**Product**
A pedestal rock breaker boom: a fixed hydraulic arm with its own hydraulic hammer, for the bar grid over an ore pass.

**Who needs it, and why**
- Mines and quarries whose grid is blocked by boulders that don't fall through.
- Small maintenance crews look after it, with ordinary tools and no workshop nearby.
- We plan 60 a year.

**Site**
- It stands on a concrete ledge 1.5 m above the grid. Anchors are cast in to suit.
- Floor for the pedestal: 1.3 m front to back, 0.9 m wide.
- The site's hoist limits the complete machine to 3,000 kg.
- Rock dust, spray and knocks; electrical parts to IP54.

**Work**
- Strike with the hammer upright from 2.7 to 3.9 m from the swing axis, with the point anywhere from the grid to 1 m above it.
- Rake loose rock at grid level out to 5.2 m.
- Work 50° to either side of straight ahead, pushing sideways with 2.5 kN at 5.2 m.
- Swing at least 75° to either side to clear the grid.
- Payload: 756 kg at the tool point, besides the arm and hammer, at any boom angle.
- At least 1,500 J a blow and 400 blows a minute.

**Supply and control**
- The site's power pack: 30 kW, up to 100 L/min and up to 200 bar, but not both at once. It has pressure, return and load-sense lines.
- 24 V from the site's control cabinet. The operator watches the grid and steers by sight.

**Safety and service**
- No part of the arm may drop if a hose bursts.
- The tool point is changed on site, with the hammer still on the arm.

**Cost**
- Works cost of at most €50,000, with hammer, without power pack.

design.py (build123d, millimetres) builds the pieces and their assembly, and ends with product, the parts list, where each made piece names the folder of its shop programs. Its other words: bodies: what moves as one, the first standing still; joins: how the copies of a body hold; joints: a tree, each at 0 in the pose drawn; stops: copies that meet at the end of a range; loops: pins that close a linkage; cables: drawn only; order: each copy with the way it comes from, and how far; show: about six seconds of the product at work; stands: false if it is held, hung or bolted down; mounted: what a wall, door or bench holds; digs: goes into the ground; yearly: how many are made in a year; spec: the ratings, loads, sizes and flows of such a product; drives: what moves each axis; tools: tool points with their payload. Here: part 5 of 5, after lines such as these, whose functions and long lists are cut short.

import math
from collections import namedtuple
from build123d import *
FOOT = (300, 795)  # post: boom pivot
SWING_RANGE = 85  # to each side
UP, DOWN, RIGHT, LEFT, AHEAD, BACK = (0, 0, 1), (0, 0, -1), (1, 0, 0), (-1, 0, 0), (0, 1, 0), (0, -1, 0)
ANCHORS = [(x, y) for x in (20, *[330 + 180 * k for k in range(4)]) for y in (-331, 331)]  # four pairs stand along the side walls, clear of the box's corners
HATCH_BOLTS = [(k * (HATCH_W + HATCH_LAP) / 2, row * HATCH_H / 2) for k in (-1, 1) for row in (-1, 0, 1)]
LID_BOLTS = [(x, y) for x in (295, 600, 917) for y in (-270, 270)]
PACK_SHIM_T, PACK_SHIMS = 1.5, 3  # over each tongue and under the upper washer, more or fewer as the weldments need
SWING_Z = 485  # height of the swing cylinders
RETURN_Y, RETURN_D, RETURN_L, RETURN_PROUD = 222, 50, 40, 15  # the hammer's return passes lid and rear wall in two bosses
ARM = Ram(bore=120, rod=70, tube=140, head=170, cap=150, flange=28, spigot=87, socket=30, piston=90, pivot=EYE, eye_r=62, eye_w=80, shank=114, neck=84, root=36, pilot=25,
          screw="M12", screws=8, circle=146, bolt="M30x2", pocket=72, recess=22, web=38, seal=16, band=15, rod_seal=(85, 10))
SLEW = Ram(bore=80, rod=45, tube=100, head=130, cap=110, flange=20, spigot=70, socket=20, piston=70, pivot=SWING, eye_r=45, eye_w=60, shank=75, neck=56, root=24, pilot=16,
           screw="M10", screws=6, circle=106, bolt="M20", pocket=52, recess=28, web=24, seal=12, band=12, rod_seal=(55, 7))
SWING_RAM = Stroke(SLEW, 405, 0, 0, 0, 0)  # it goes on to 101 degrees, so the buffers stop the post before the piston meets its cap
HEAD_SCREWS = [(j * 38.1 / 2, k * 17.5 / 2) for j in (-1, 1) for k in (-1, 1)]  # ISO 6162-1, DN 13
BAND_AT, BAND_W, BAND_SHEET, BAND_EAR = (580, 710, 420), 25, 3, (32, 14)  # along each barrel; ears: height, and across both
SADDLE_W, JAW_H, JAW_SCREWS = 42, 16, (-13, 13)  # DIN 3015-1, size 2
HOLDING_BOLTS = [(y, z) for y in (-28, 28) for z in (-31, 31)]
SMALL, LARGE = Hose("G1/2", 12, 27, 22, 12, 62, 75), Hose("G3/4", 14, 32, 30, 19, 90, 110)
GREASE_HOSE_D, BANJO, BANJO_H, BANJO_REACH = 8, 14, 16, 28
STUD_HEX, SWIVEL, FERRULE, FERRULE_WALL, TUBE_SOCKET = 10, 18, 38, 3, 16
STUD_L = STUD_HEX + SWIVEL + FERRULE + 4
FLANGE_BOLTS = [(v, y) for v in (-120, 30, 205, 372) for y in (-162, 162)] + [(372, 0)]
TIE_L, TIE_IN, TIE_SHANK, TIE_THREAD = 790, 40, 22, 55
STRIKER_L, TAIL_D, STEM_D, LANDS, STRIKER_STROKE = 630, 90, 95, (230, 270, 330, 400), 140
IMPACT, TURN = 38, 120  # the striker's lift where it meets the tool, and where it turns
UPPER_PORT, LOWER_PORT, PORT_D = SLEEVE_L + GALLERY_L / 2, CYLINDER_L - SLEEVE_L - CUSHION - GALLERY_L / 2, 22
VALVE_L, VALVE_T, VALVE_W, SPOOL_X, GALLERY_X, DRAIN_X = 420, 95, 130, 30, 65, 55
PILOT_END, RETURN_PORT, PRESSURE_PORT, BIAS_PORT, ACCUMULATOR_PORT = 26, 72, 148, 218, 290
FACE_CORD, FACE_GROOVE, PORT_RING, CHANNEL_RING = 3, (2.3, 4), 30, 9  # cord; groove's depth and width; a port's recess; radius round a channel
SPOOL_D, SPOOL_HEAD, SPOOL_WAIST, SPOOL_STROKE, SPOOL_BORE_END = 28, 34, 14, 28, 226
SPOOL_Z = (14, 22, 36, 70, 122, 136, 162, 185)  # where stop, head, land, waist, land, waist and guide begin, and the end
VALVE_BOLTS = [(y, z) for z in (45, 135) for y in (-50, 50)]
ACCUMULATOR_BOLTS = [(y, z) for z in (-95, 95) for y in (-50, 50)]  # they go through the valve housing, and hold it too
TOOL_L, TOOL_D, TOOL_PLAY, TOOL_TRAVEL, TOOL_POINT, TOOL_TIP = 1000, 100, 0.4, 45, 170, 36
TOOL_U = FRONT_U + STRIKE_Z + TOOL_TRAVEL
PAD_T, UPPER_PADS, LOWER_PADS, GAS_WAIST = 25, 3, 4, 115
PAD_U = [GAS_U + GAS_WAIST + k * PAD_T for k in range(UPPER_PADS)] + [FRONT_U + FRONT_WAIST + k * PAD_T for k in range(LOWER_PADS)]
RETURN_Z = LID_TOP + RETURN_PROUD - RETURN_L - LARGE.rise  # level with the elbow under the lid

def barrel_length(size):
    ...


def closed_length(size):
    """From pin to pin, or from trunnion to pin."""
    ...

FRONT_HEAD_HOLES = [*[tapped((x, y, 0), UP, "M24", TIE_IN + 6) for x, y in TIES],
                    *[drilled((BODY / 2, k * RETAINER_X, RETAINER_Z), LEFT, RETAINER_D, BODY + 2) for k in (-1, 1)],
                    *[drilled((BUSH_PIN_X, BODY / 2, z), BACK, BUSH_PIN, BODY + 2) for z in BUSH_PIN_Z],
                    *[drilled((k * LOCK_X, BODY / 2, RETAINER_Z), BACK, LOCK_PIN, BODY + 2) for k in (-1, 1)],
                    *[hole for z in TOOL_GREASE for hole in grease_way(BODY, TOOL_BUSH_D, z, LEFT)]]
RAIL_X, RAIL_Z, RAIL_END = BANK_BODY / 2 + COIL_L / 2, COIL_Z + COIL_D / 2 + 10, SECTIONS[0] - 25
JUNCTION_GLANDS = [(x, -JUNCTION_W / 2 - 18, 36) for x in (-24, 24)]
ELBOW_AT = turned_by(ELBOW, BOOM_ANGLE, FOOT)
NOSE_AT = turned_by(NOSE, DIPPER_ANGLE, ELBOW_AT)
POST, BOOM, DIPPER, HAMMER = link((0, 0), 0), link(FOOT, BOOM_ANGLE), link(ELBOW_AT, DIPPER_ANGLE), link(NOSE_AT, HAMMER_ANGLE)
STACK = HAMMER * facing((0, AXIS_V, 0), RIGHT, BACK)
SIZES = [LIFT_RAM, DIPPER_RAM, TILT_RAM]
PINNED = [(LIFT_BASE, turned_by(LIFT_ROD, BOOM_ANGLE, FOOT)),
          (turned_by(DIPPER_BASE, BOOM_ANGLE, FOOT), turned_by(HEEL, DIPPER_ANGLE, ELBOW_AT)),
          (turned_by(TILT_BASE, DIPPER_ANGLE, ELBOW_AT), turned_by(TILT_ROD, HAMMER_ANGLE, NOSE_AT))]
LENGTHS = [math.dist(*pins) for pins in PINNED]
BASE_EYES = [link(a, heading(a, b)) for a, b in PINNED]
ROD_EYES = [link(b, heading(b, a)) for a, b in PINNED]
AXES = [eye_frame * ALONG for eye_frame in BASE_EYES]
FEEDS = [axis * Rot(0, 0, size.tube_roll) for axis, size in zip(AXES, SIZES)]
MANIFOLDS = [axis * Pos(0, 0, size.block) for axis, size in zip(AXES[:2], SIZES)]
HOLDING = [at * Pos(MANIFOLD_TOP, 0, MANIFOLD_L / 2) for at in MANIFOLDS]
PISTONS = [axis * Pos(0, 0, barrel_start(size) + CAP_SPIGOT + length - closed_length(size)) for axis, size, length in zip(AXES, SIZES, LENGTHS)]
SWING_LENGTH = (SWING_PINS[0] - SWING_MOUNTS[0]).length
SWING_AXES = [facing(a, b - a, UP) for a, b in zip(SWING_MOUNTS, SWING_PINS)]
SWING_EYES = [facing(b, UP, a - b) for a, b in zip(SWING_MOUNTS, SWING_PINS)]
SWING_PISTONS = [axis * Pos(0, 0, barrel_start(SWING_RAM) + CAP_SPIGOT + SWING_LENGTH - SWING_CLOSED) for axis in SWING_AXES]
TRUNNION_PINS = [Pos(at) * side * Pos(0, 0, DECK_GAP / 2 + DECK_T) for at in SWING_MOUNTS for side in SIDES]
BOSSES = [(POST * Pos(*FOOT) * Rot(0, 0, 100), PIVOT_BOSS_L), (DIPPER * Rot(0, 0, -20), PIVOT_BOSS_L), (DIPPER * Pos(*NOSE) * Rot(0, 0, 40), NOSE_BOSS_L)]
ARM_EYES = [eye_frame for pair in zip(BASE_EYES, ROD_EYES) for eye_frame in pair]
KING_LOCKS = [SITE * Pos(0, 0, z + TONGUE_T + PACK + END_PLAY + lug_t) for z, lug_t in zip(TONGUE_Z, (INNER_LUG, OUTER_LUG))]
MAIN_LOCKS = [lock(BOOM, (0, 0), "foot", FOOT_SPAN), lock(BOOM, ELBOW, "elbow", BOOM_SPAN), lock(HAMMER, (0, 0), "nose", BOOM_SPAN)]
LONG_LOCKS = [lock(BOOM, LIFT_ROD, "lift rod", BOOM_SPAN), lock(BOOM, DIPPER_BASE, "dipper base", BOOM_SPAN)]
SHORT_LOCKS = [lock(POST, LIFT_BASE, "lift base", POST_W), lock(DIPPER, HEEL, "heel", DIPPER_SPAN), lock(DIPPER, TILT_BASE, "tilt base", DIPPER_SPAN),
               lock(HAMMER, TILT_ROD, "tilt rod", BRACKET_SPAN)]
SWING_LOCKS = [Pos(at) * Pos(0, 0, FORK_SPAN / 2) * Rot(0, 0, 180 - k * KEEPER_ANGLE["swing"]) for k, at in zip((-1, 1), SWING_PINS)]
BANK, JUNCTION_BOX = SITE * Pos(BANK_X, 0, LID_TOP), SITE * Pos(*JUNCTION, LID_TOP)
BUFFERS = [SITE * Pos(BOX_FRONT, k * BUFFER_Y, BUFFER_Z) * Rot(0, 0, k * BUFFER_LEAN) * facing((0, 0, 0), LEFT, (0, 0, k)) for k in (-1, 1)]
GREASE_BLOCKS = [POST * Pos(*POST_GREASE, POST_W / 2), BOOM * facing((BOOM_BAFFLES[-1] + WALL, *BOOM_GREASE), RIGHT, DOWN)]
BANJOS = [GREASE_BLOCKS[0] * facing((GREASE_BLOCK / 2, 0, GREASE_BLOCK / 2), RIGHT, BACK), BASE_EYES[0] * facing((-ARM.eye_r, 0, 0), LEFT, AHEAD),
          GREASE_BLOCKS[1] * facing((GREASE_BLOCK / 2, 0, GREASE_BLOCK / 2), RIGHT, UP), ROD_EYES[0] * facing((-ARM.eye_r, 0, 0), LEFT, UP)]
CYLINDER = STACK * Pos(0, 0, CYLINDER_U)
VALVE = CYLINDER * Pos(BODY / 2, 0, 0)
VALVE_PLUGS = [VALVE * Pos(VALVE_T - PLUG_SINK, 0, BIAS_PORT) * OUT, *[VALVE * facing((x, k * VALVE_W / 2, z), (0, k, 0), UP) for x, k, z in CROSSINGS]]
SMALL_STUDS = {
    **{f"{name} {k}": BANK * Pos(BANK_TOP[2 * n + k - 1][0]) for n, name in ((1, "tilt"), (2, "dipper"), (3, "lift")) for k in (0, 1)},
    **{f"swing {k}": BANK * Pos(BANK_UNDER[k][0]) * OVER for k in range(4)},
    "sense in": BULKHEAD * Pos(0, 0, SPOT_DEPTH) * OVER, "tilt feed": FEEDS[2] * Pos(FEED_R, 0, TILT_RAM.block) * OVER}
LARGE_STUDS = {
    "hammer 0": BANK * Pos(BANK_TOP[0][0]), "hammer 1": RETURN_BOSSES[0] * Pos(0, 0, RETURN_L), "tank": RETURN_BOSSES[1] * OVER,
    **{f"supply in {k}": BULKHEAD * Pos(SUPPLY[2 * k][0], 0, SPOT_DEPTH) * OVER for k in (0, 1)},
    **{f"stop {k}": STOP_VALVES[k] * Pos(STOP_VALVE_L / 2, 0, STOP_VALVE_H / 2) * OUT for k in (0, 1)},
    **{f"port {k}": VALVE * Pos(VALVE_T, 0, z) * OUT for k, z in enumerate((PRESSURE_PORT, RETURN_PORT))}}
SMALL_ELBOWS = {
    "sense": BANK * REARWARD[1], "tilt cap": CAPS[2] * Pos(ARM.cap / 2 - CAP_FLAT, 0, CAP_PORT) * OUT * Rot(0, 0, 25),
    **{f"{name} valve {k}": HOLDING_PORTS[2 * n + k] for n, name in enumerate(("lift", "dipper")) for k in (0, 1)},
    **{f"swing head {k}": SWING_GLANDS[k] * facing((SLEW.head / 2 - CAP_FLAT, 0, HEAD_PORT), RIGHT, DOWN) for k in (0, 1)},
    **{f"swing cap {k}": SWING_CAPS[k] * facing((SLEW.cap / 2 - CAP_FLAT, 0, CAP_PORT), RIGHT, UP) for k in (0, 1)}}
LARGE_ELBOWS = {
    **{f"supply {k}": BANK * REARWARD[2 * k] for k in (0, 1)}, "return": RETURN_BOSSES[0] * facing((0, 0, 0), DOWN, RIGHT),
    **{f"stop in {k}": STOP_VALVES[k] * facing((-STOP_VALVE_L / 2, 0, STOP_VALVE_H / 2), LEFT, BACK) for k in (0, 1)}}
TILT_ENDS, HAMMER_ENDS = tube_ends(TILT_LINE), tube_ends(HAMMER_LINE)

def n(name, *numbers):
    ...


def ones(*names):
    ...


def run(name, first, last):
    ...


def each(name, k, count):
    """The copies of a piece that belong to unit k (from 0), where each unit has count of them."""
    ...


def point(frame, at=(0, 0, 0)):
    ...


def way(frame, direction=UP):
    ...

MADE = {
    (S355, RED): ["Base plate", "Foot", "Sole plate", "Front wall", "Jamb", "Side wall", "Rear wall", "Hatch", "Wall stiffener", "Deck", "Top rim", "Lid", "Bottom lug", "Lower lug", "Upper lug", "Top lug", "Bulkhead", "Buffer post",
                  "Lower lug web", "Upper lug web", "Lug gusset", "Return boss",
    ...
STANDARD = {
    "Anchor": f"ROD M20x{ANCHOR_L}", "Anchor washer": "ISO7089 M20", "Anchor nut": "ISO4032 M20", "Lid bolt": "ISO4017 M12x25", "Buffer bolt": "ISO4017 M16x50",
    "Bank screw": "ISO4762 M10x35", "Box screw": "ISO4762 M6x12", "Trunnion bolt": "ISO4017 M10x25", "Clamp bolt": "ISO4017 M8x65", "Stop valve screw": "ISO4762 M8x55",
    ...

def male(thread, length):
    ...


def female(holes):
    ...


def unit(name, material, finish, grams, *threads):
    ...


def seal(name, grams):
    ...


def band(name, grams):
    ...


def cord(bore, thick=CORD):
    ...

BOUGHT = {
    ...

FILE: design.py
    "Stem step seal": unit("step seal 95 x 110 x 6.3, ISO 7425-2: PTFE ring on an NBR O-ring", "rubber NBR", "black rubber", 21),
    "Wiper": seal("wiper seal 70 x 78 x 5 / 8, ISO 6195-A", 6), "Swing wiper": seal("wiper seal 45 x 53 x 5 / 8, ISO 6195-A", 4),
    "Piston seal": seal("double-acting piston seal 120 x 104 x 16", 52), "Swing piston seal": seal("double-acting piston seal 80 x 68 x 12", 20),
    "Guide band": band("PTFE-bronze guide tape 25 x 1.5, cut for a 70 rod", 26), "Swing guide band": band("PTFE-bronze guide tape 25 x 1.5, cut for a 45 rod", 17),
    "Wear band": band("PTFE-bronze guide tape 15 x 1.5, cut for a 120 bore", 26), "Swing wear band": band("PTFE-bronze guide tape 12 x 1.5, cut for an 80 bore", 14),
    "Gland O-ring": cord(112), "Swing O-ring": cord(72), "Spigot O-ring": cord(112), "Sleeve O-ring": cord(122), "Piston O-ring": cord(68), "Swing piston O-ring": cord(43),
    "Port O-ring": cord(24, FACE_CORD), "Channel O-ring": {**cord(250, FACE_CORD), "flexible": True},
}
pieces = {name: {"folder": name.lower().replace(" ", "_"), "material": material, "finish": finish} for (material, finish), names in MADE.items() for name in names}
pieces |= {name: {"bought": code} for name, code in STANDARD.items()} | BOUGHT
pieces["Front head"]["threads"] = female(FRONT_HEAD_HOLES)
pieces["Tie rod"]["threads"] = [{**male("M24", 0), "from": [0, 0, z], "to": [0, 0, z + TIE_THREAD]} for z in (0, TIE_L - TIE_THREAD)]

SMALL_END = {key: f"Small hose end-{k + 1}" for k, key in enumerate(SMALL_STUDS)}
LARGE_END = {key: f"Large hose end-{k + 1}" for k, key in enumerate(LARGE_STUDS)}
SMALL_BEND = {key: f"Small hose elbow-{k + 1}" for k, key in enumerate(SMALL_ELBOWS)}
LARGE_BEND = {key: f"Large hose elbow-{k + 1}" for k, key in enumerate(LARGE_ELBOWS)}
RAMS = ["Lift", "Dipper", "Tilt"]
HANDS = ["left", "right"]


def locked(pin_copy, k):
    return [pin_copy, f"Keeper-{k}", *each("Keeper bolt", k - 1, 2)]


def bushed(k):
    return [*each("Main bush", k, 2), *each("Main dust seal", k, 2), f"Boss nipple-{k + 1}"]


EYE_COPIES = [f"{name}-{k}" for k in (1, 2, 3) for name in ("Eye", "Rod eye")]
EYE_GREASE = [*n("Grease banjo", 2, 4), *run("Eye nipple", 1, 6)]
CAP_COPIES, BLOCK_COPIES, BAND_COPIES = [*n("Piped cap", 1, 2), "Cap-1"], [*n("Manifold", 1, 2), "Tube block-1"], ["Lift band-1", *n("Barrel band", 1, 2)]
HEAD_RINGS = run("Port O-ring", 8, 10)


def eye_set(k):
    return [EYE_COPIES[k], *each("Eye bush", k, 2), *each("Eye dust seal", k, 2), EYE_GREASE[k]]


def barrel_set(k):
    return [*eye_set(2 * k), *ones(f"{RAMS[k]} barrel", f"{RAMS[k]} feed tube"), *each("Gland screw", k, ARM.screws), CAP_COPIES[k], BLOCK_COPIES[k],
            BAND_COPIES[k], *each("Jaw screw", k, len(JAW_SCREWS)), HEAD_RINGS[k], *each("Head screw", k, len(HEAD_SCREWS)),
            *[f"{name}-{k + 1}" for name in ("Collar", "Head block", "Band jaw", "Gland", "Guide band", "Rod seal", "Wiper", "Gland O-ring")]]


def holding_set(k):
    return [f"{RAMS[k]} cap tube-1", f"Holding valve-{k + 1}", *each("Holding screw", k, len(HOLDING_BOLTS)), *n("Port O-ring", 2 * k + 4, 2 * k + 5),
            *[SMALL_BEND[f"{RAMS[k].lower()} valve {side}"] for side in (0, 1)]]


PISTON_COPIES = ["Stop piston-1", "Piston-1", "Stop piston-2"]
BODIES = {
    "pedestal": ones("Base plate"),
    "post": [*ones("Left post side", "Post side", "Post rear web", "Post front web", "Left swing fork", "Right swing fork", "Pivot boss"), *n("Tongue", 1, 2), *n("Post diaphragm", 1, 2),
             *n("Swing fork", 1, 2), *n("Short ear boss", 1, 2), *bushed(0), *n("Main bush", 7, 8), *run("Main dust seal", 7, 10), *locked("Short pin-1", 8),
             *n("Swing pin", 1, 2), *n("Small keeper", 1, 2), *run("Small keeper bolt", 1, 4), *ones("Grease block", "Block nipple", "Grease banjo")],
    "boom": [*n("Boom channel", 1, 2), *run("Boom baffle", 1, 3), *n("Boom strip", 1, 2), *ones("Left foot cheek", "Foot cheek", "Left tip cheek", "Tip cheek", "Left foot doubler", "Foot doubler"),
             *run("Clamp tab", 1, 4), *run("Tube clamp", 1, 8), *run("Clamp bolt", 1, 4), *n("Hammer tube", 1, 2), *n("Tilt tube", 1, 2), *run("Large union", 1, 4), *run("Small union", 1, 4),
             *run("Long ear boss", 1, 4), *run("Shim", 1, 4), *locked("Foot pin-1", 3), *locked("Main pin-1", 4), *locked("Long pin-1", 6), *locked("Long pin-2", 7),
             "Grease block-2", "Block nipple-2", "Grease banjo-3"],
    "dipper": [*ones("Left dipper channel", "Right dipper channel", "Dipper top strip", "Dipper bottom strip", "Kink plate", "Dipper belly", "Left dipper cheek", "Dipper cheek", "Nose boss"),
               *n("Dipper baffle", 1, 2), *n("Nose cheek", 1, 2), *n("Valve pad", 1, 2), *n("Stop valve", 1, 2), *run("Stop valve screw", 1, 4), "Pivot boss-2", *run("Short ear boss", 3, 6), *bushed(1), *bushed(2),
               *locked("Short pin-2", 9), *locked("Short pin-3", 10), LARGE_BEND["stop in 0"], LARGE_BEND["stop in 1"], LARGE_END["stop 0"], LARGE_END["stop 1"]],
    "hammer": [*ones("Left bracket ear", "Bracket ear", "Left bracket doubler", "Bracket doubler", "Bracket web", "Bracket plate", "Housing flange", "Left shell", "Right shell", "Housing back",
                     "Front wear plate", "Nose plate", "Top buffer", "Gas head", "Charging valve", "Hammer cylinder", "Front head", "Upper sleeve", "Lower sleeve",
                     "Valve housing", "Spool plug", "Gallery plug", "Accumulator", "Upper tool bush", "Lower tool bush",
                     "Thrust ring", "Back strap", "Back pad", "Tail step seal", "Stem step seal"),
               *[c for name in ("Bracket boss", "Housing rib", "Side wear plate", "Hole plug", "Tail seal", "Stem seal", "Spigot O-ring", "Bush pin", "Retainer", "Lock pin", "Bottom buffer",
                               "Pad bolt", "Channel O-ring", "Tool nipple") for c in n(name, 1, 2)],
               *[c for name in ("Gusset", "Tie rod", "Tie washer", "Tie nut", "Sleeve O-ring", "Accumulator screw") for c in run(name, 1, 4)], *run("Port O-ring", 1, 3),
               *[c for name in ("Flange bolt", "Flange washer", "Flange nut") for c in run(name, 1, len(FLANGE_BOLTS))], *run("Valve screw", 1, len(VALVE_BOLTS)),
               *run("Valve plug", 1, 3), *run("Damping sleeve", 1, len(PAD_U)), *n("Shim", 5, 6), *locked("Main pin-2", 5), *locked("Short pin-4", 11), LARGE_END["port 0"], LARGE_END["port 1"]],
    "striker": ones("Striker"), "spool": ones("Spool"), "tool": ones("Tool"),
    "lift barrel": [*barrel_set(0), *holding_set(0)],
    "dipper barrel": [*barrel_set(1), *holding_set(1)],
    "tilt barrel": [*barrel_set(2), SMALL_BEND["tilt cap"], SMALL_END["tilt feed"]],
    **{f"{name.lower()} rod": [*eye_set(2 * k + 1), f"{name} rod-1", PISTON_COPIES[k], *each("Wear band", k, 2), *[f"Piston {part}-{k + 1}" for part in ("seal", "O-ring", "bolt")]] for k, name in enumerate(RAMS)},
    **{f"{hand} barrel": [*[f"{name}-{k + 1}" for name in ("Swing cap", "Swing barrel", "Trunnion block", "Swing collar", "Swing gland", "Swing guide band", "Swing rod seal", "Swing wiper", "Swing O-ring")],
                          *each("Trunnion bush", k, 2), *each("Swing gland screw", k, SLEW.screws), SMALL_BEND[f"swing head {k}"], SMALL_BEND[f"swing cap {k}"]] for k, hand in enumerate(HANDS)},
    **{f"{hand} rod": [*[f"{name}-{k + 1}" for name in ("Swing eye", "Swing rod", "Swing piston", "Swing piston seal", "Swing piston O-ring", "Swing piston bolt", "Cushion spear", "Spear circlip")],
                       *each("Swing bush", k, 2), *each("Swing dust seal", k, 2), *each("Swing wear band", k, 2), EYE_GREASE[6 + k]] for k, hand in enumerate(HANDS)},
}


# ---------------------------------------------------------------- joins: MAG fillet and seam welds, pressed bushes and dust seals
def joined(how, first, *others):
    return [[first, other, how] for other in others]


def welded(first, *others):
    return joined("weld", first, *others)


POST_PLATES, DIPPER_HALVES, SHELLS = ones("Left post side", "Post side"), ones("Left dipper channel", "Right dipper channel"), ones("Left shell", "Right shell")
FOOT_CHEEKS, TIP_CHEEKS = ones("Left foot cheek", "Foot cheek"), ones("Left tip cheek", "Tip cheek")
HEEL_CHEEKS, BRACKET_EARS = ones("Left dipper cheek", "Dipper cheek"), ones("Left bracket ear", "Bracket ear")
BOSS_COPIES = ["Pivot boss-1", "Pivot boss-2", "Nose boss-1"]
FEET, SOLES = run("Foot", 1, len(ANCHORS)), run("Sole plate", 1, len(ANCHORS))
UPPER_SLEEVES, LOWER_SLEEVES = run("Damping sleeve", 1, UPPER_PADS), run("Damping sleeve", UPPER_PADS + 1, len(PAD_U))
FORK_COPIES = [["Swing fork-1", "Left swing fork-1"], ["Swing fork-2", "Right swing fork-1"]]
JOINS = [
    *welded("Base plate-1", "Front wall-1", "Side wall-1", "Side wall-2", "Rear wall-1", "Bottom lug-1"),
    *[j for foot, sole in zip(FEET, SOLES) for j in welded(foot, "Base plate-1", sole)],
    *welded("Jamb-1", "Front wall-1", "Side wall-2"), *welded("Jamb-2", "Front wall-1", "Side wall-1"),
    *welded("Grease block-1", "Post side-1"), *welded("Grease block-2", "Boom baffle-3"), *welded("Back strap-1", *SHELLS),
    *welded("Front wall-1", "Side wall-1", "Side wall-2", "Top rim-1", "Bottom lug-1", "Lower lug-1", "Upper lug-1", "Top lug-1", "Buffer post-1", "Buffer post-2",
            *n("Wall stiffener", 1, 2)),
    *welded("Rear wall-1", "Bulkhead-1", "Top rim-1", "Return boss-2"), *welded("Lid-1", "Return boss-1"),
    *[j for jamb in n("Jamb", 1, 2) for j in welded(jamb, *n("Wall stiffener", 1, 2))], *welded("Lug gusset-1", "Front wall-1", "Upper lug-1"),
    *welded("Lower lug web-1", "Front wall-1", "Bottom lug-1", "Lower lug-1"), *welded("Upper lug web-1", "Front wall-1", "Upper lug-1", "Top lug-1"),
    *welded("Nose boss-1", "Dipper belly-1"), *welded("Kink plate-1", *DIPPER_HALVES, "Dipper belly-1"),
    *[j for wall in n("Side wall", 1, 2) for j in welded(wall, "Rear wall-1", "Deck-1", "Deck-2", "Top rim-1", *n("Wall stiffener", 1, 2))],
    *welded("Post diaphragm-1", "Left post side-1", "Post rear web-1", "Post front web-1"), *welded("Post diaphragm-2", "Left post side-1", "Post rear web-1", "Post front web-1"),
    *welded("Boom channel-1", "Boom channel-2", *run("Boom baffle", 1, 3), *n("Boom strip", 1, 2)), *welded("Boom channel-2", *n("Boom baffle", 1, 3)),
    *welded(DIPPER_HALVES[0], DIPPER_HALVES[1], *n("Dipper baffle", 1, 2), "Dipper top strip-1", "Dipper bottom strip-1"), *welded(DIPPER_HALVES[1], "Dipper baffle-1"),
    *welded("Bracket plate-1", *BRACKET_EARS, "Bracket web-1"), *welded(*SHELLS), *welded("Front wear plate-1", *SHELLS), *welded("Nose plate-1", "Housing back-1", *SHELLS),
    *welded("Housing flange-1", *SHELLS, *n("Housing rib", 1, 2), *run("Gusset", 1, 4)),
    *[j for k in (0, 1) for j in (
        *welded(POST_PLATES[k], *n("Tongue", 1, 2), "Post rear web-1", "Post front web-1", "Pivot boss-1", f"Short ear boss-{k + 1}", *FORK_COPIES[k]),
        *welded(FOOT_CHEEKS[k], f"Boom channel-{k + 1}", ("Left foot doubler-1", "Foot doubler-1")[k], f"Long ear boss-{k + 3}", f"Clamp tab-{k + 1}"),
        *welded(TIP_CHEEKS[k], f"Boom channel-{k + 1}", f"Long ear boss-{k + 1}", f"Clamp tab-{k + 3}"),
        *welded(DIPPER_HALVES[k], "Dipper belly-1", "Nose boss-1", HEEL_CHEEKS[k], f"Valve pad-{k + 1}"),
        *welded(f"Nose cheek-{k + 1}", DIPPER_HALVES[k], "Nose boss-1", "Dipper belly-1"),
        *welded(HEEL_CHEEKS[k], "Pivot boss-2", f"Short ear boss-{k + 3}", f"Short ear boss-{k + 5}"),
        *welded(BRACKET_EARS[k], ("Left bracket doubler-1", "Bracket doubler-1")[k], "Bracket web-1", f"Bracket boss-{k + 1}"),
        *welded(SHELLS[k], "Housing back-1", f"Housing rib-{k + 1}", f"Gusset-{k + 1}", f"Gusset-{k + 3}", f"Side wear plate-{k + 1}"),
        *joined("snap", f"Hole plug-{k + 1}", SHELLS[k]),
        *joined("press", f"Tongue-{k + 1}", f"Main bush-{k + 7}", *each("Main dust seal", k + 3, 2)),
        *joined("crimp", f"Hammer tube-{k + 1}", *n("Large union", k + 1, k + 3)), *joined("crimp", f"Tilt tube-{k + 1}", *n("Small union", k + 1, k + 3)),
        *welded(f"Swing barrel-{k + 1}", f"Swing cap-{k + 1}", f"Trunnion block-{k + 1}", f"Swing collar-{k + 1}"), *welded(f"Swing rod-{k + 1}", f"Swing eye-{k + 1}"),
        *joined("press", f"Swing gland-{k + 1}", f"Swing rod seal-{k + 1}"),
        *joined("press", f"Swing eye-{k + 1}", *each("Swing bush", k, 2), *each("Swing dust seal", k, 2)), *joined("press", f"Trunnion block-{k + 1}", *each("Trunnion bush", k, 2)))],
    *[j for k, boss in enumerate(BOSS_COPIES) for j in joined("press", boss, *each("Main bush", k, 2), *each("Main dust seal", k, 2))],
    *[j for k in range(6) for j in joined("press", EYE_COPIES[k], *each("Eye bush", k, 2), *each("Eye dust seal", k, 2))],
    *[j for k, name in enumerate(RAMS) for j in (
        *welded(f"{name} barrel-1", CAP_COPIES[k], f"Collar-{k + 1}", BLOCK_COPIES[k]), *welded(CAP_COPIES[k], f"Eye-{k + 1}"), *welded(f"{name} rod-1", f"Rod eye-{k + 1}"),
        *welded(f"{name} feed tube-1", f"Head block-{k + 1}", BLOCK_COPIES[k]), *joined("clamp", BAND_COPIES[k], f"{name} barrel-1"),
        *joined("clamp", f"Band jaw-{k + 1}", f"{name} feed tube-1"))],
    *[j for k in (0, 1) for j in welded(f"{RAMS[k]} cap tube-1", CAP_COPIES[k], BLOCK_COPIES[k])],
    *joined("press", "Front head-1", "Upper tool bush-1", "Lower tool bush-1", "Bush pin-1", "Bush pin-2", "Lock pin-1", "Lock pin-2", *LOWER_SLEEVES),
    *joined("press", "Gas head-1", *UPPER_SLEEVES),
    *joined("press", "Upper sleeve-1", *n("Tail seal", 1, 2), "Tail step seal-1"), *joined("press", "Lower sleeve-1", *n("Stem seal", 1, 2), "Stem step seal-1"),
    *[j for k in (1, 2, 3) for j in joined("press", f"Gland-{k}", f"Rod seal-{k}")],
    *[j for k in range(8) for j in joined("clamp", f"Tube clamp-{k + 1}", f"Hammer tube-{k // 2 % 2 + 1}", f"Tilt tube-{k // 2 % 2 + 1}")],
]

# ---------------------------------------------------------------- joints: the cylinders' strokes set the arm's ranges
PIVOTS = [FOOT, ELBOW_AT, NOSE_AT]
ARM_JOINTS, ARM_LINKS = ["lift", "elbow", "tilt"], ["post", "boom", "dipper", "hammer"]


def swept(k):
    """The range of an arm joint, from its cylinder closed to open."""
    a, b = (math.dist(PIVOTS[k], at) for at in PINNED[k])
    closed = closed_length(SIZES[k])
    now, *ends = (math.degrees(math.acos((a * a + b * b - c * c) / (2 * a * b))) for c in (LENGTHS[k], closed, closed + SIZES[k].stroke))
    low, high = sorted((1 if k == 0 else -1) * (end - now) for end in ends)
    return [math.ceil(low * 100) / 100, math.floor(high * 100) / 100]


def joint(name, kind, on, moves, at, axis, span=None, **more):
    return {"name": name, "type": kind, "on": on, "moves": moves, "at": at, "axis": list(axis), **({"range": span} if span else {}), **more}


def travel(size, length):
    return [round(closed_length(size) - length, 2), round(closed_length(size) + size.stroke - length, 2)]


JOINTS = [
    joint("swing", "hinge", "pedestal", "post", point(POST, (0, SWING_Z)), UP, [-SWING_RANGE, SWING_RANGE]),
    *[joint(name, "hinge", ARM_LINKS[k], ARM_LINKS[k + 1], point(POST, PIVOTS[k]), AHEAD, swept(k)) for k, name in enumerate(ARM_JOINTS)],
    *[j for k, name in enumerate(map(str.lower, RAMS)) for j in (
        joint(f"{name} base", "hinge", ARM_LINKS[k], f"{name} barrel", point(BASE_EYES[k]), AHEAD),
        joint(f"{name} stroke", "slide", f"{name} barrel", f"{name} rod", point(PISTONS[k]), way(AXES[k]), travel(SIZES[k], LENGTHS[k])))],
    *[j for k, hand in enumerate(HANDS) for j in (
        joint(f"{hand} trunnion", "hinge", "pedestal", f"{hand} barrel", point(SWING_AXES[k]), UP),
        joint(f"{hand} stroke", "slide", f"{hand} barrel", f"{hand} rod", point(SWING_PISTONS[k]), way(SWING_AXES[k]), travel(SWING_RAM, SWING_LENGTH)))],
    joint("blow", "slide", "hammer", "striker", point(CYLINDER), way(STACK, DOWN), [0, STRIKER_STROKE], holds_by="load"),
    joint("valve", "slide", "hammer", "spool", point(VALVE, (SPOOL_X, 0, SPOOL_Z[3])), way(STACK, DOWN), [0, SPOOL_STROKE], holds_by="load"),
    joint("tool", "slide", "hammer", "tool", point(STACK, (0, 0, TOOL_U)), way(STACK, DOWN), [0, TOOL_TRAVEL], holds_by="load", after={"blow": IMPACT}),
]
LOOPS = [*[{"between": [f"{name.lower()} rod", ARM_LINKS[k + 1]], "at": point(ROD_EYES[k]), "axis": list(AHEAD)} for k, name in enumerate(RAMS)],
         *[{"between": [f"{hand} rod", "post"], "at": point(SWING_EYES[k]), "axis": list(UP)} for k, hand in enumerate(HANDS)]]
STOPS = [*[{"joint": f"{name.lower()} stroke", "at": at, "between": [PISTON_COPIES[k], end]}
           for k, name in enumerate(RAMS) for at, end in zip(travel(SIZES[k], LENGTHS[k]), (CAP_COPIES[k], f"Gland-{k + 1}"))],
         {"joint": "swing", "at": SWING_RANGE, "between": ["Left post side-1", "Buffer-1"]}, {"joint": "swing", "at": -SWING_RANGE, "between": ["Post side-1", "Buffer-2"]},
         {"joint": "blow", "at": 0, "between": ["Striker-1", "Lower sleeve-1"]}, {"joint": "blow", "at": STRIKER_STROKE, "between": ["Striker-1", "Upper sleeve-1"]},
         {"joint": "valve", "at": 0, "between": ["Spool-1", "Valve housing-1"]}, {"joint": "valve", "at": SPOOL_STROKE, "between": ["Spool-1", "Spool plug-1"]},
         {"joint": "tool", "at": 0, "between": ["Tool-1", "Retainer-1"]}, {"joint": "tool", "at": TOOL_TRAVEL, "between": ["Tool-1", "Thrust ring-1"]}]

# At 200 bar a 120 / 70 cylinder pushes 226 kN and pulls 149 kN; the 80 / 45 pair gives 100 + 69 kN.
# Peak is that force on the best lever, rated on the lever over most of the range. At the ends of the ranges 69, 36 and 26 kN m are left, and 4 for the swing.
# The swing gives 28 kN m straight ahead, 16 at 60 degrees and 9 at 75: it rakes within 60 to each side, and beyond only carries the arm, in its cushions.
# The outer cylinder passes its dead centre at 76, where the inner one still has a lever of 132.
DRIVES = [{"joint": "swing", "by": ["Swing barrel-1", "Swing piston-1"], "rated": 16000, "peak": 28000, "speed": 10, "brake": False},
          {"joint": "lift", "by": ["Lift barrel-1", "Stop piston-1"], "rated": 100000, "peak": 125000, "speed": 12, "brake": True},
          {"joint": "elbow", "by": ["Dipper barrel-1", "Piston-1"], "rated": 70000, "peak": 85000, "speed": 14, "brake": True},
          {"joint": "tilt", "by": ["Tilt barrel-1", "Stop piston-2"], "rated": 45000, "peak": 55000, "speed": 22, "brake": False}]


# ---------------------------------------------------------------- hoses and leads
def mouth(body, frame, hose, elbow=False, union=False):
    """Where a hose ends in its ferrule, and the way that it leaves."""
    if elbow:
        return body, point(frame, (hose.reach - FERRULE + 8, 0, hose.rise)), way(frame, RIGHT)
    return body, point(frame, (0, 0, (SWIVEL if union else STUD_L - FERRULE) + 8)), way(frame)


def course(a, b, c):
    """The way in which the circle through three points passes the middle one."""
    return ((b - a).normalized() * (c - b).length + (c - b).normalized() * (b - a).length).normalized()


def lead(d, start, between, end, straight=FERRULE - 8):
    """A hose or cable that leaves both its ends straight, and runs smoothly through the points between."""
    ends = [(body, Vector(at), Vector(out)) for body, at, out in (start, end)]
    places = [(ends[0][0], ends[0][1]), (ends[0][0], ends[0][1] + ends[0][2] * straight), *[(body, Vector(point(frame, at))) for body, frame, at in between],
              (ends[1][0], ends[1][1] + ends[1][2] * straight), (ends[1][0], ends[1][1])]
    ways = [ends[0][2]] * 2 + [course(a[1], b[1], c[1]) for a, b, c in zip(places[1:], places[2:], places[3:-1])] + [-ends[1][2]] * 2
    return {"d": d, "finish": "black rubber", "through": [[body, [round(v, 1) for v in at], [round(v, 4) for v in to]] for (body, at), to in zip(places, ways)]}


def small(body, key):
    return mouth(body, (SMALL_STUDS | SMALL_ELBOWS)[key], SMALL, elbow=key in SMALL_ELBOWS)


def large(body, key):
    return mouth(body, (LARGE_STUDS | LARGE_ELBOWS)[key], LARGE, elbow=key in LARGE_ELBOWS)


def banjo(body, k):
    return body, point(BANJOS[k], (BANJO_REACH - 12, 0, BANJO_H / 2)), way(BANJOS[k], RIGHT)


def on(body, *points):
    frame = {"pedestal": POST, "post": POST, "boom": BOOM, "dipper": DIPPER, "hammer": HAMMER, **{f"{name.lower()} barrel": at for name, at in zip(RAMS, BASE_EYES)}}[body]
    return [(body, frame, at) for at in points]

# Compact hose, SAE 100R19, 280 bar: DN12 bends to R90 and DN19 to R120, and no pose bends them tighter.
# Cut lengths, each with 190 or more over the straight line in its worst pose: bank to boom, hammer 2,020 and 2,090, tilt and dipper 2,080 to 2,140, lift 2,190 and 2,260;
# at the elbow 1,110 to 1,320; to the hammer 1,630 and 1,690. The arches lean over in use; they are drawn upright
HOSES = [
    *[hose for k, s in enumerate((-1, 1)) for hose in (
        lead(LARGE.d, large("pedestal", f"hammer {k}"), on("pedestal", (-490 + 20 * s, 1470, 40 + 180 * s)) + on("post", (-30, 1840, 20 + 180 * s)) + on("boom", (520, 710, 10 + 160 * s)),
             mouth("boom", HAMMER_ENDS[k], LARGE, union=True)),
        lead(SMALL.d, small("pedestal", f"tilt {k}"), on("pedestal", (-490 + 30 * s, 1500, -60 + 30 * s)) + on("post", (-30, 1900, -10 + 120 * s)) + on("boom", (580, 770, 150 * s)),
             mouth("boom", TILT_ENDS[k], SMALL, union=True)),
        lead(SMALL.d, small("pedestal", f"dipper {k}"), on("pedestal", (-520 + 30 * s, 1560, -20 + 10 * s)) + on("post", (-140, 1950, 10 + 50 * s)) + on("dipper barrel", (240, 470, 100 * s)),
             small("dipper barrel", f"dipper valve {k}")),
        lead(SMALL.d, small("pedestal", f"lift {k}"), on("pedestal", (-460 + 30 * s, 1470, 50 + 20 * s)) + on("post", (0, 1610, 20 + 120 * s)) + on("boom", (270, 380, 190 * s), (380, -50, 180 * s)),
             small("lift barrel", f"lift valve {k}")),
        lead(SMALL.d, small("pedestal", f"swing {k}"), on("pedestal", (-615, 655, 77 * s)), small(f"{HANDS[k]} barrel", f"swing cap {k}")),
        lead(SMALL.d, small("pedestal", f"swing {k + 2}"), on("pedestal", (-570, 680, 100 * s)), small(f"{HANDS[k]} barrel", f"swing head {k}")),
        lead(LARGE.d, large("pedestal", f"supply {k}"), [], large("pedestal", f"supply in {k}")))],
    lead(SMALL.d, small("pedestal", "sense"), [], small("pedestal", "sense in")),
    lead(LARGE.d, large("pedestal", "return"), on("pedestal", (-762, RETURN_Z - 10, RETURN_Y)), large("pedestal", "tank")),
    lead(LARGE.d, mouth("boom", HAMMER_ENDS[2], LARGE, union=True), on("dipper", (0, 190, -160), (230, 470, -150), (520, 550, -135)), large("dipper", "stop in 0")),
    lead(LARGE.d, mouth("boom", HAMMER_ENDS[3], LARGE, union=True), on("dipper", (70, 70, 240), (300, -20, 290), (540, -70, 190)), large("dipper", "stop in 1")),
    lead(SMALL.d, mouth("boom", TILT_ENDS[2], SMALL, union=True), on("dipper", (-230, 180, -160), (-400, 420, -160), (-320, 620, -150), (-120, 620, -140)), small("tilt barrel", "tilt cap")),
    lead(SMALL.d, mouth("boom", TILT_ENDS[3], SMALL, union=True), on("dipper", (-220, 210, 165), (-340, 470, 155), (-180, 650, 150), (60, 580, 125)), small("tilt barrel", "tilt feed")),
    lead(LARGE.d, large("dipper", "stop 0"), on("dipper", (1250, 240, -140), (1490, 250, -190)) + on("hammer", (200, -80, -240), (400, -230, -240), (580, -290, -90)),
         large("hammer", "port 0")),
    lead(LARGE.d, large("dipper", "stop 1"), on("dipper", (1130, 140, 150)) + on("hammer", (120, -640, 200), (420, -660, 170), (600, -420, 60)), large("hammer", "port 1")),
    lead(GREASE_HOSE_D, banjo("post", 0), on("post", (475, 455, 135), (555, 455, 95), (550, 455, 20), (505, 385, 0)), banjo("lift barrel", 1), straight=12),
    lead(GREASE_HOSE_D, banjo("boom", 2), on("boom", (2120, 30, 62), (2080, -110, 85), (1995, -215, 80)), banjo("lift rod", 3), straight=12),
]
LEADS = [lead(10, ("pedestal", point(BANK, (k * RAIL_X, RAIL_END + 10, RAIL_Z)), list(BACK)), [("pedestal", BANK, at)],
              ("pedestal", point(JUNCTION_BOX * Pos(0, 14, 0), gland_at), list(BACK)), straight=20)
         for k, at, gland_at in ((1, (170, -225, 60), JUNCTION_GLANDS[0]), (-1, (110, -285, 45), JUNCTION_GLANDS[1]))]


# ---------------------------------------------------------------- order of assembly
def put(names, frame=Location(), direction=UP, travel=60):
    return {"put": [names] if isinstance(names, str) else list(names), "from": way(frame, direction), "travel": travel}


def led(names, frame, *moves):
    """Put in by several straight moves, given from its place outward."""
    return {"put": list(names), "path": [[round(v, 3) for v in (frame * Pos(*move)).position - frame.position] for move in moves]}


def first(name):
    return {"put": [name]}


def sprung(*names):
    """Seals and split rings are folded or opened into their grooves."""
    return [{"put": [name], "in_place": "opened"} for name in names]


def group(name, *steps):
    return {"group": name, "steps": list(steps)}


def fitted(names, frames, travel=30):
    """Each copy is put in along the z of its place."""
    return [put(name, frame, UP, travel) for name, frame in zip(names, frames)]


def from_sides(frame, names, travel=80):
    return [put(names[0], frame, DOWN, travel), put(names[1], frame, UP, travel)]


def pinned(pin_copy, k, frame, travel=340, keeper_way=()):
    return [put(pin_copy, frame, UP, travel), led([f"Keeper-{k}"], frame, (15, 0, 0), *keeper_way), put(each("Keeper bolt", k - 1, 2), frame, UP, 30)]


def bushing(k):
    at = BOSSES[k][0]
    return [*from_sides(at, each("Main bush", k, 2)), *from_sides(at, each("Main dust seal", k, 2), 10), put(f"Boss nipple-{k + 1}", at, RIGHT, 10)]


def eye_bushing(k):
    return [*from_sides(ARM_EYES[k], each("Eye bush", k, 2)), *from_sides(ARM_EYES[k], each("Eye dust seal", k, 2), 10), put(EYE_GREASE[k], ARM_EYES[k], LEFT, 10)]


def studs(table, names, *keys):
    return [put(names[key], table[key], UP, 20) for key in keys]


def remote_nipple(k):
    return [put(f"Block nipple-{k + 1}", GREASE_BLOCKS[k], UP, 10), put(f"Grease banjo-{2 * k + 1}", BANJOS[2 * k], UP, 10)]


def holding_valve(k):
    at = HOLDING[k]
    return [put(n("Port O-ring", 2 * k + 4, 2 * k + 5), at, RIGHT, 10), put(f"Holding valve-{k + 1}", at, RIGHT, 20), put(each("Holding screw", k, len(HOLDING_BOLTS)), at, RIGHT, 50),
            *studs(SMALL_ELBOWS, SMALL_BEND, *[f"{RAMS[k].lower()} valve {side}" for side in (0, 1)])]


def arm_cylinder(k):
    name, c, axis, length, piped = RAMS[k], k + 1, AXES[k], barrel_length(SIZES[k]), k < len(MANIFOLDS)
    return [
        group(f"{name} gland", first(f"Gland-{c}"), *sprung(f"Guide band-{c}", f"Rod seal-{c}", f"Wiper-{c}", f"Gland O-ring-{c}")),
        group(f"{name} piston", first(PISTON_COPIES[k]), *sprung(*each("Wear band", k, 2), f"Piston seal-{c}", f"Piston O-ring-{c}")),
        group(f"{name} rod", first(f"{name} rod-1"), put(f"Rod eye-{c}", axis), *eye_bushing(2 * k + 1), put(f"@{name} gland", axis, DOWN, 1200),
              put(f"@{name} piston", axis, DOWN, 200), put(f"Piston bolt-{c}", axis, DOWN, 110)),
        group(f"{name} feed", first(f"Head block-{c}"), put(f"{name} feed tube-1", axis, DOWN, 20), put(HEAD_RINGS[k], FEEDS[k], LEFT, 10)),
        group(f"{name} cylinder", first(f"{name} barrel-1"), put(BAND_COPIES[k], axis, DOWN, BAND_AT[k]), put(CAP_COPIES[k], axis, DOWN), put(f"Eye-{c}", axis, DOWN), put(f"Collar-{c}", axis),
              put(f"@{name} feed", FEEDS[k], RIGHT), put(each("Head screw", k, len(HEAD_SCREWS)), FEEDS[k], RIGHT, 50), put(BLOCK_COPIES[k], axis, DOWN, 20),
              *[put(f"{name} cap tube-1", axis, AHEAD, 60)] * piped, put(f"Band jaw-{c}", FEEDS[k], RIGHT, 20), put(each("Jaw screw", k, len(JAW_SCREWS)), FEEDS[k], RIGHT, 40),
              *eye_bushing(2 * k), put(f"@{name} rod", axis, UP, length + 100),
              *[led(each("Gland screw", 2 * k + half, ARM.screws // 2), FEEDS[k], (0, 0, 60), (0, side, 0)) for half, side in enumerate((150, -150))],
              *(holding_valve(k) if piped else ()))]


def swing_cylinder(k):
    c, axis, at, hand = k + 1, SWING_AXES[k], SWING_EYES[k], HANDS[k]
    return [
        group(f"{hand} gland", first(f"Swing gland-{c}"), *sprung(f"Swing guide band-{c}", f"Swing rod seal-{c}", f"Swing wiper-{c}", f"Swing O-ring-{c}")),
        group(f"{hand} piston", first(f"Swing piston-{c}"), *sprung(*each("Swing wear band", k, 2), f"Swing piston seal-{c}", f"Swing piston O-ring-{c}")),
        group(f"{hand} rod", first(f"Swing rod-{c}"), put(f"Swing eye-{c}", axis), *from_sides(at, each("Swing bush", k, 2)), *from_sides(at, each("Swing dust seal", k, 2), 10),
              put(EYE_GREASE[6 + k], at, LEFT, 10), put(f"@{hand} gland", axis, DOWN, 400), put(f"@{hand} piston", axis, DOWN), put(f"Swing piston bolt-{c}", axis, DOWN, 90),
              put(f"Cushion spear-{c}", axis, DOWN, 30), *sprung(f"Spear circlip-{c}")),
        group(f"{hand} cylinder", first(f"Swing barrel-{c}"), put(f"Trunnion block-{c}", axis, UP, 300), put(f"Swing cap-{c}", axis, DOWN), put(f"Swing collar-{c}", axis),
              *from_sides(at, each("Trunnion bush", k, 2), 40), put(f"@{hand} rod", axis, UP, 400), put(each("Swing gland screw", k, SLEW.screws), axis))]


WORLD = Location()
ORDER = [
    *swing_cylinder(0), *swing_cylinder(1), *arm_cylinder(0), *arm_cylinder(1), *arm_cylinder(2),
    group("valve bank", first("Valve bank-1"), *studs(LARGE_ELBOWS, LARGE_BEND, "supply 0", "supply 1"), *studs(SMALL_ELBOWS, SMALL_BEND, "sense"),
          *studs(SMALL_STUDS, SMALL_END, *list(SMALL_STUDS)[:10]), *studs(LARGE_STUDS, LARGE_END, "hammer 0")),
    group("lid", first("Lid-1"), put("Return boss-1"), *studs(LARGE_ELBOWS, LARGE_BEND, "return"), *studs(LARGE_STUDS, LARGE_END, "hammer 1")),
    group("pedestal", first("Base plate-1"), put(FEET, WORLD, DOWN), put(SOLES, WORLD, DOWN),
          put("Front wall-1"), put("Bottom lug-1", WORLD, LEFT), put("Top lug-1", WORLD, LEFT), put("Lower lug-1", WORLD, LEFT), put("Upper lug-1", WORLD, LEFT),
          put(ones("Lower lug web", "Upper lug web", "Lug gusset"), WORLD, LEFT, 380),
          put(n("Buffer post", 1, 2), WORLD, LEFT), put(n("Side wall", 1, 2)), put(n("Jamb", 1, 2), WORLD, RIGHT, 700), put(n("Wall stiffener", 1, 2), WORLD, RIGHT, 700),
          put("Deck-1", WORLD, UP, 520), put("Deck-2", WORLD, UP, 340), put("Rear wall-1", WORLD, RIGHT), put("Top rim-1"),
          put(["Bulkhead-1", "Return boss-2"], WORLD, RIGHT), *fitted(n("Buffer", 1, 2), BUFFERS, 60), *fitted(n("Buffer bolt", 1, 2), BUFFERS, 120),
          *[led([f"@{hand} cylinder"], WORLD, (0, y, 0), (-1100, 0, 0)) for hand, y in zip(HANDS, (18, -18))], *fitted(run("Trunnion pin", 1, 4), TRUNNION_PINS, 50),
          *[put(each("Trunnion bolt", k, 4), at, UP, 30) for k, at in enumerate(TRUNNION_PINS)], *fitted(run("Trunnion nipple", 1, 4), TRUNNION_PINS, 10),
          led([SMALL_END["sense in"], LARGE_END["supply in 0"], LARGE_END["supply in 1"], LARGE_END["tank"]], WORLD, (-100, 0, 0), (0, 0, 250)),
          *[led([SMALL_BEND[f"swing {end} {k}"] for k in (0, 1)], WORLD, (0, 0, 30), (x, 0, 0), (0, 0, 400)) for end, x in (("head", 100), ("cap", -60))],
          put([*run("Supply adaptor", 1, 3), "Sense adaptor-1"], WORLD, RIGHT, 20), put("Hatch-1", WORLD, RIGHT), put(run("Hatch bolt", 1, len(HATCH_BOLTS)), WORLD, RIGHT, 20),
          put("@lid", WORLD, UP, 150), put(run("Lid bolt", 1, len(LID_BOLTS))), put("@valve bank", WORLD, UP, 130), put(run("Bank screw", 1, 4)), put("Junction box-1"), put(n("Box screw", 1, 2))),
    group("post", first(POST_PLATES[0]), put(n("Tongue", 1, 2), POST), put("Post rear web-1", POST, UP, 200), put("Post front web-1", POST), put(n("Post diaphragm", 1, 2), POST, UP, 200),
          put("Short ear boss-1", POST), put(POST_PLATES[1], POST), put("Short ear boss-2", POST, RIGHT, 200), put("Pivot boss-1", POST, UP, 240),
          put(FORK_COPIES[0], POST, DOWN), put(FORK_COPIES[1], POST), put("Grease block-1", POST),
          *remote_nipple(0), *bushing(0), put("Main bush-7", WORLD, DOWN, 90), put("Main bush-8", WORLD, UP, 90),
          *from_sides(WORLD, n("Main dust seal", 7, 8), 10), *from_sides(WORLD, n("Main dust seal", 9, 10), 10)),
    group("boom", first("Boom channel-1"), put(n("Boom strip", 1, 2), BOOM), put(run("Boom baffle", 1, 3), BOOM, RIGHT, 1800), put("Boom channel-2", BOOM, UP, 130),
          *from_sides(BOOM, FOOT_CHEEKS), *from_sides(BOOM, TIP_CHEEKS), *from_sides(BOOM, ones("Left foot doubler", "Foot doubler")),
          put(n("Long ear boss", 1, 2), BOOM, BACK, 160), put(n("Long ear boss", 3, 4), BOOM, AHEAD, 160), put(run("Clamp tab", 1, 4), BOOM, AHEAD),
          put("Grease block-2", BOOM, RIGHT, 400), *remote_nipple(1),
          *from_sides(BOOM, [n("Tube clamp", 1, 5), n("Tube clamp", 3, 7)]), *from_sides(BOOM, [ones("Hammer tube", "Tilt tube"), ["Hammer tube-2", "Tilt tube-2"]]),
          *from_sides(BOOM, [n("Tube clamp", 2, 6), n("Tube clamp", 4, 8)]), *from_sides(BOOM, [n("Clamp bolt", 1, 3), n("Clamp bolt", 2, 4)]),
          *fitted(run("Large union", 1, 4), HAMMER_ENDS), *fitted(run("Small union", 1, 4), TILT_ENDS)),
    group("dipper half", first(DIPPER_HALVES[1]), put("Nose cheek-2", DIPPER, RIGHT, 360)),
    group("dipper", first(DIPPER_HALVES[0]), put("Nose cheek-1", DIPPER, RIGHT, 360), put(ones("Dipper top strip", "Dipper bottom strip"), DIPPER),
          put(n("Dipper baffle", 1, 2), DIPPER, LEFT, 1500), put("Kink plate-1", DIPPER, BACK, 300), put("@dipper half", DIPPER, UP, 110),
          put("Nose boss-1", DIPPER, UP, 200), put("Dipper belly-1", DIPPER, BACK), *from_sides(DIPPER, HEEL_CHEEKS), put("Pivot boss-2", DIPPER, UP, 240),
          put(n("Short ear boss", 3, 4), DIPPER, LEFT, 170), put(n("Short ear boss", 5, 6), DIPPER, AHEAD, 160), *from_sides(DIPPER, n("Valve pad", 1, 2)), *bushing(1), *bushing(2),
          *from_sides(DIPPER, n("Stop valve", 1, 2)), *from_sides(DIPPER, [n("Stop valve screw", 1, 2), n("Stop valve screw", 3, 4)]),
          *studs(LARGE_ELBOWS, LARGE_BEND, "stop in 0", "stop in 1"), *studs(LARGE_STUDS, LARGE_END, "stop 0", "stop 1")),
    group("bracket", first("Bracket plate-1"), put(BRACKET_EARS, STACK, DOWN), put("Bracket web-1", HAMMER, AHEAD), put(n("Bracket boss", 1, 2), STACK, DOWN, 160),
          *from_sides(HAMMER, ones("Left bracket doubler", "Bracket doubler"))),
    group("upper sleeve", first("Upper sleeve-1"), *sprung("Tail seal-1", "Tail seal-2", "Tail step seal-1", "Spigot O-ring-1", *n("Sleeve O-ring", 1, 2))),
    group("lower sleeve", first("Lower sleeve-1"), *sprung("Stem seal-1", "Stem seal-2", "Stem step seal-1", "Spigot O-ring-2", *n("Sleeve O-ring", 3, 4))),
    group("control valve", first("Valve housing-1"), put("Spool-1", STACK, DOWN, 180), put("Spool plug-1", STACK, DOWN, 20), put("Gallery plug-1", STACK, UP, 20),
          *fitted(run("Valve plug", 1, 3), VALVE_PLUGS, 15), put([*n("Port O-ring", 1, 2), *n("Channel O-ring", 1, 2)], STACK, LEFT, 10)),
    group("front head", first("Front head-1"), put("Upper tool bush-1", STACK, DOWN, 300), put("Lower tool bush-1", STACK, UP, 160), put(n("Bush pin", 1, 2), STACK, AHEAD, 210),
          put("Thrust ring-1", STACK, DOWN, 170), *[put(name, STACK, UP, 110) for name in LOWER_SLEEVES]),
    group("gas head", first("Gas head-1"), *[put(name, STACK, UP, 110) for name in UPPER_SLEEVES]),
    group("hammer body", first("Hammer cylinder-1"), put("@lower sleeve", STACK, UP, 110), put("Striker-1", STACK, DOWN, 660), put("@upper sleeve", STACK, DOWN, 110),
          put("@front head", STACK, UP, 160), put("@gas head", STACK, DOWN), put(run("Tie rod", 1, 4), STACK, DOWN, 800), put(run("Tie washer", 1, 4), STACK, DOWN), put(run("Tie nut", 1, 4), STACK, DOWN),
          put("Charging valve-1", STACK, RIGHT, 20), put("@control valve", STACK, RIGHT),
          put(run("Valve screw", 1, len(VALVE_BOLTS)), STACK, RIGHT, 120), put("Port O-ring-3", STACK, RIGHT, 10), put("Accumulator-1", STACK, RIGHT, 20),
          put(run("Accumulator screw", 1, len(ACCUMULATOR_BOLTS)), STACK, RIGHT, 140)),
    group("hammer", first(SHELLS[0]), put(SHELLS[1], HAMMER), put(ones("Housing back", "Back strap"), HAMMER, BACK, 200), put("Housing flange-1", STACK, DOWN), put("Nose plate-1", STACK),
          *from_sides(HAMMER, [["Housing rib-1", "Gusset-1", "Side wear plate-1"], ["Housing rib-2", "Gusset-2", "Side wear plate-2"]]),
          put([*n("Gusset", 3, 4), "Front wear plate-1"], HAMMER, AHEAD), *[put(name, STACK, DOWN, 1400) for name in n("Bottom buffer", 1, 2)], put("@hammer body", STACK, DOWN, 1400),
          put("Back pad-1", STACK, DOWN, 340), put(n("Pad bolt", 1, 2), STACK, RIGHT, 60), put("Top buffer-1", STACK, DOWN, 150),
          put("@bracket", STACK, DOWN), put(run("Flange bolt", 1, len(FLANGE_BOLTS)), STACK, DOWN, 80),
          *[led(n(name, *numbers), HAMMER, (40, 0, 0), out) for name in ("Flange washer", "Flange nut")
            for numbers, out in (((1, 3, 5, 7), (0, 0, 100)), ((2, 4, 6, 8), (0, 0, -100)), ((9,), (0, 100, 0)))],
          *from_sides(HAMMER, n("Hole plug", 1, 2), 30), *studs(LARGE_STUDS, LARGE_END, "port 0", "port 1"), put(n("Tool nipple", 1, 2), STACK, RIGHT, 60),
          put("Lock pin-1", STACK, AHEAD, 230), put("Tool-1", STACK, UP, 420), put(n("Retainer", 1, 2), STACK, RIGHT, 240), put("Lock pin-2", STACK, AHEAD, 230)),
    {"put": run("Anchor", 1, len(ANCHORS))}, put("@pedestal", WORLD, UP, 180), put(run("Anchor washer", 1, len(ANCHORS))), put(run("Anchor nut", 1, len(ANCHORS))),
    *[put(name, WORLD, LEFT, 220) for name in [*run("Pack shim", 1, PACK_SHIMS), n("Thrust washer", 1, 2)]], put("@post", WORLD, LEFT, 300),
    *[put(name, WORLD, AHEAD, 220) for name in run("Pack shim", PACK_SHIMS + 1, 3 * PACK_SHIMS)],
    *[step for k in (0, 1) for step in (*pinned(f"Kingpin-{k + 1}", k + 1, KING_LOCKS[k], 200, [(0, 0, 25), (-60, 0, 0), (0, 300, 0)]), put(f"Kingpin nipple-{k + 1}", WORLD, UP, 10),
                                        put(f"Swing pin-{k + 1}", WORLD, UP, 160), put(f"Small keeper-{k + 1}", SWING_LOCKS[k], RIGHT, 10), put(each("Small keeper bolt", k, 2), WORLD, UP, 25))],
    put("@boom", BOOM, RIGHT, 300), put(n("Shim", 1, 2), WORLD, UP, 200), *pinned("Foot pin-1", 3, MAIN_LOCKS[0]),
    put("@Lift cylinder", BASE_EYES[0], BACK, 200), *pinned("Short pin-1", 8, SHORT_LOCKS[0]), *pinned("Long pin-1", 6, LONG_LOCKS[0]),
    put("@dipper", BOOM, RIGHT, 300), put(n("Shim", 3, 4), BOOM, BACK, 200), *pinned("Main pin-1", 4, MAIN_LOCKS[1]),
    put("@Dipper cylinder", BASE_EYES[1], AHEAD, 200), *pinned("Long pin-2", 7, LONG_LOCKS[1]), *pinned("Short pin-2", 9, SHORT_LOCKS[1]),
    put("@hammer", STACK, UP, 300), put(n("Shim", 5, 6), HAMMER, BACK, 200), *pinned("Main pin-2", 5, MAIN_LOCKS[2]),
    put("@Tilt cylinder", BASE_EYES[2], AHEAD, 200), *pinned("Short pin-3", 10, SHORT_LOCKS[2]), *pinned("Short pin-4", 11, SHORT_LOCKS[3]),
    *studs(SMALL_ELBOWS, SMALL_BEND, "tilt cap"), *studs(SMALL_STUDS, SMALL_END, "tilt feed"),
]

ON_ROCK, OFF_ROCK = {"tool": TOOL_TRAVEL, "blow": IMPACT}, {"tool": 0, "blow": 0}
BLOW = [{"move": {"blow": TURN, "valve": SPOOL_STROKE}, "seconds": 0.2}, {"move": {"blow": IMPACT, "valve": 0}, "seconds": 0.1}]
# The spool joins the room over the striker's upper land to the pressure port for the blow, and to the return port for the lift
PRESSURE_IN, RETURN_OUT = (point(VALVE, (VALVE_T - LARGE.stud - 4, 0, z)) for z in (PRESSURE_PORT, RETURN_PORT))
OVER_LAND = point(VALVE, (-5, 0, UPPER_PORT))
FLOWS = [{"of": "hydraulic oil", "bar": 200, "in": PRESSURE_IN, "out": OVER_LAND, "open": {"valve": 0}, "shut": {"valve": SPOOL_STROKE}, "bore": 12},
         {"of": "hydraulic oil", "bar": 15, "in": OVER_LAND, "out": RETURN_OUT, "open": {"valve": SPOOL_STROKE}, "shut": {"valve": 0}, "bore": 12}]

product = {
    "name": "Pedestal rock breaker boom",
    "yearly": 60,
    "pieces": pieces,
    "bodies": BODIES,
    "joins": JOINS,
    "joints": JOINTS,
    "loops": LOOPS,
    "stops": STOPS,
    "drives": DRIVES,
    "tools": [{"on": "Tool-1", "at": point(STACK, (0, 0, TOOL_U + TOOL_L)), "payload_kg": 756}],
    # Oil: the 30 kW power pack, which stands apart, gives up to 100 L/min and 200 bar (not both at once) to the bulkhead (pressure, load sense, return); three hoses lead on to the valve bank.
    #   swing: four hoses, crossed in the bank, to both cylinders; lift and dipper: two hoses each, to a dual holding valve on the barrel,
    #   which shuts both ends until pressure in one hose opens the other side;
    #   tilt: hose, boom tube and elbow loop on each side; raking with the dipper drives it back over its port reliefs at 230 bar, and the other side refills from the return;
    #   hammer: hose, boom tube, elbow loop, stop valve and tail hose, pressure left and return right. The return passes no spool: it goes through lid and rear wall
    #   to a fourth hose and the tank, and sees about 10 bar at its 146 L/min peaks. At rest the section lets the pressure line and the accumulator down to tank.
    #   The hoses' guard sleeves are not drawn
    # 24 V, fused at 10 A: from the valve drivers in the control cabinet to the junction box's socket; one 10-core lead goes to each row of 1.25 A solenoids, five behind and four in front.
    #   The cabinet's stop button drops this rail and the pump: the spools centre, and the holding valves close. The arm has no encoders or sensors.
    "cables": HOSES + LEADS,
    "order": ORDER,
    "show": [{"move": {"swing": 20, "lift": 30, "elbow": 10, "tilt": -20}, "seconds": 1}, {"move": {"swing": 50, "lift": 1, "elbow": 21, "tilt": -3}, "seconds": 1},
             {"move": {"lift": -6.5, "elbow": 20, "tilt": 5.5, **ON_ROCK}, "seconds": 0.5}, *BLOW * 3, {"move": {"swing": 30, "lift": 18, "elbow": -17, "tilt": 18, **OFF_ROCK}, "seconds": 0.8},
             {"move": {"swing": -45, "lift": 25, "elbow": -41, "tilt": 35}, "seconds": 1.3}, {"move": {"lift": 14, "elbow": -42.5, "tilt": 47.5, **ON_ROCK}, "seconds": 0.5}, *BLOW * 3,
             {"move": {"swing": -20, "lift": 18, "elbow": -17, "tilt": 18, **OFF_ROCK}, "seconds": 0.6}, {"move": {"swing": 0, "lift": 0, "elbow": 0, "tilt": 0}, "seconds": 0.7}],
    "stands": False,
    "mounted": [*run("Anchor", 1, len(ANCHORS)), *FEET],
    "digs": ["Tool-1"],
    "spec": {"grams": 2600000, "volts": 24, "ip": 54, "flows": FLOWS},
}
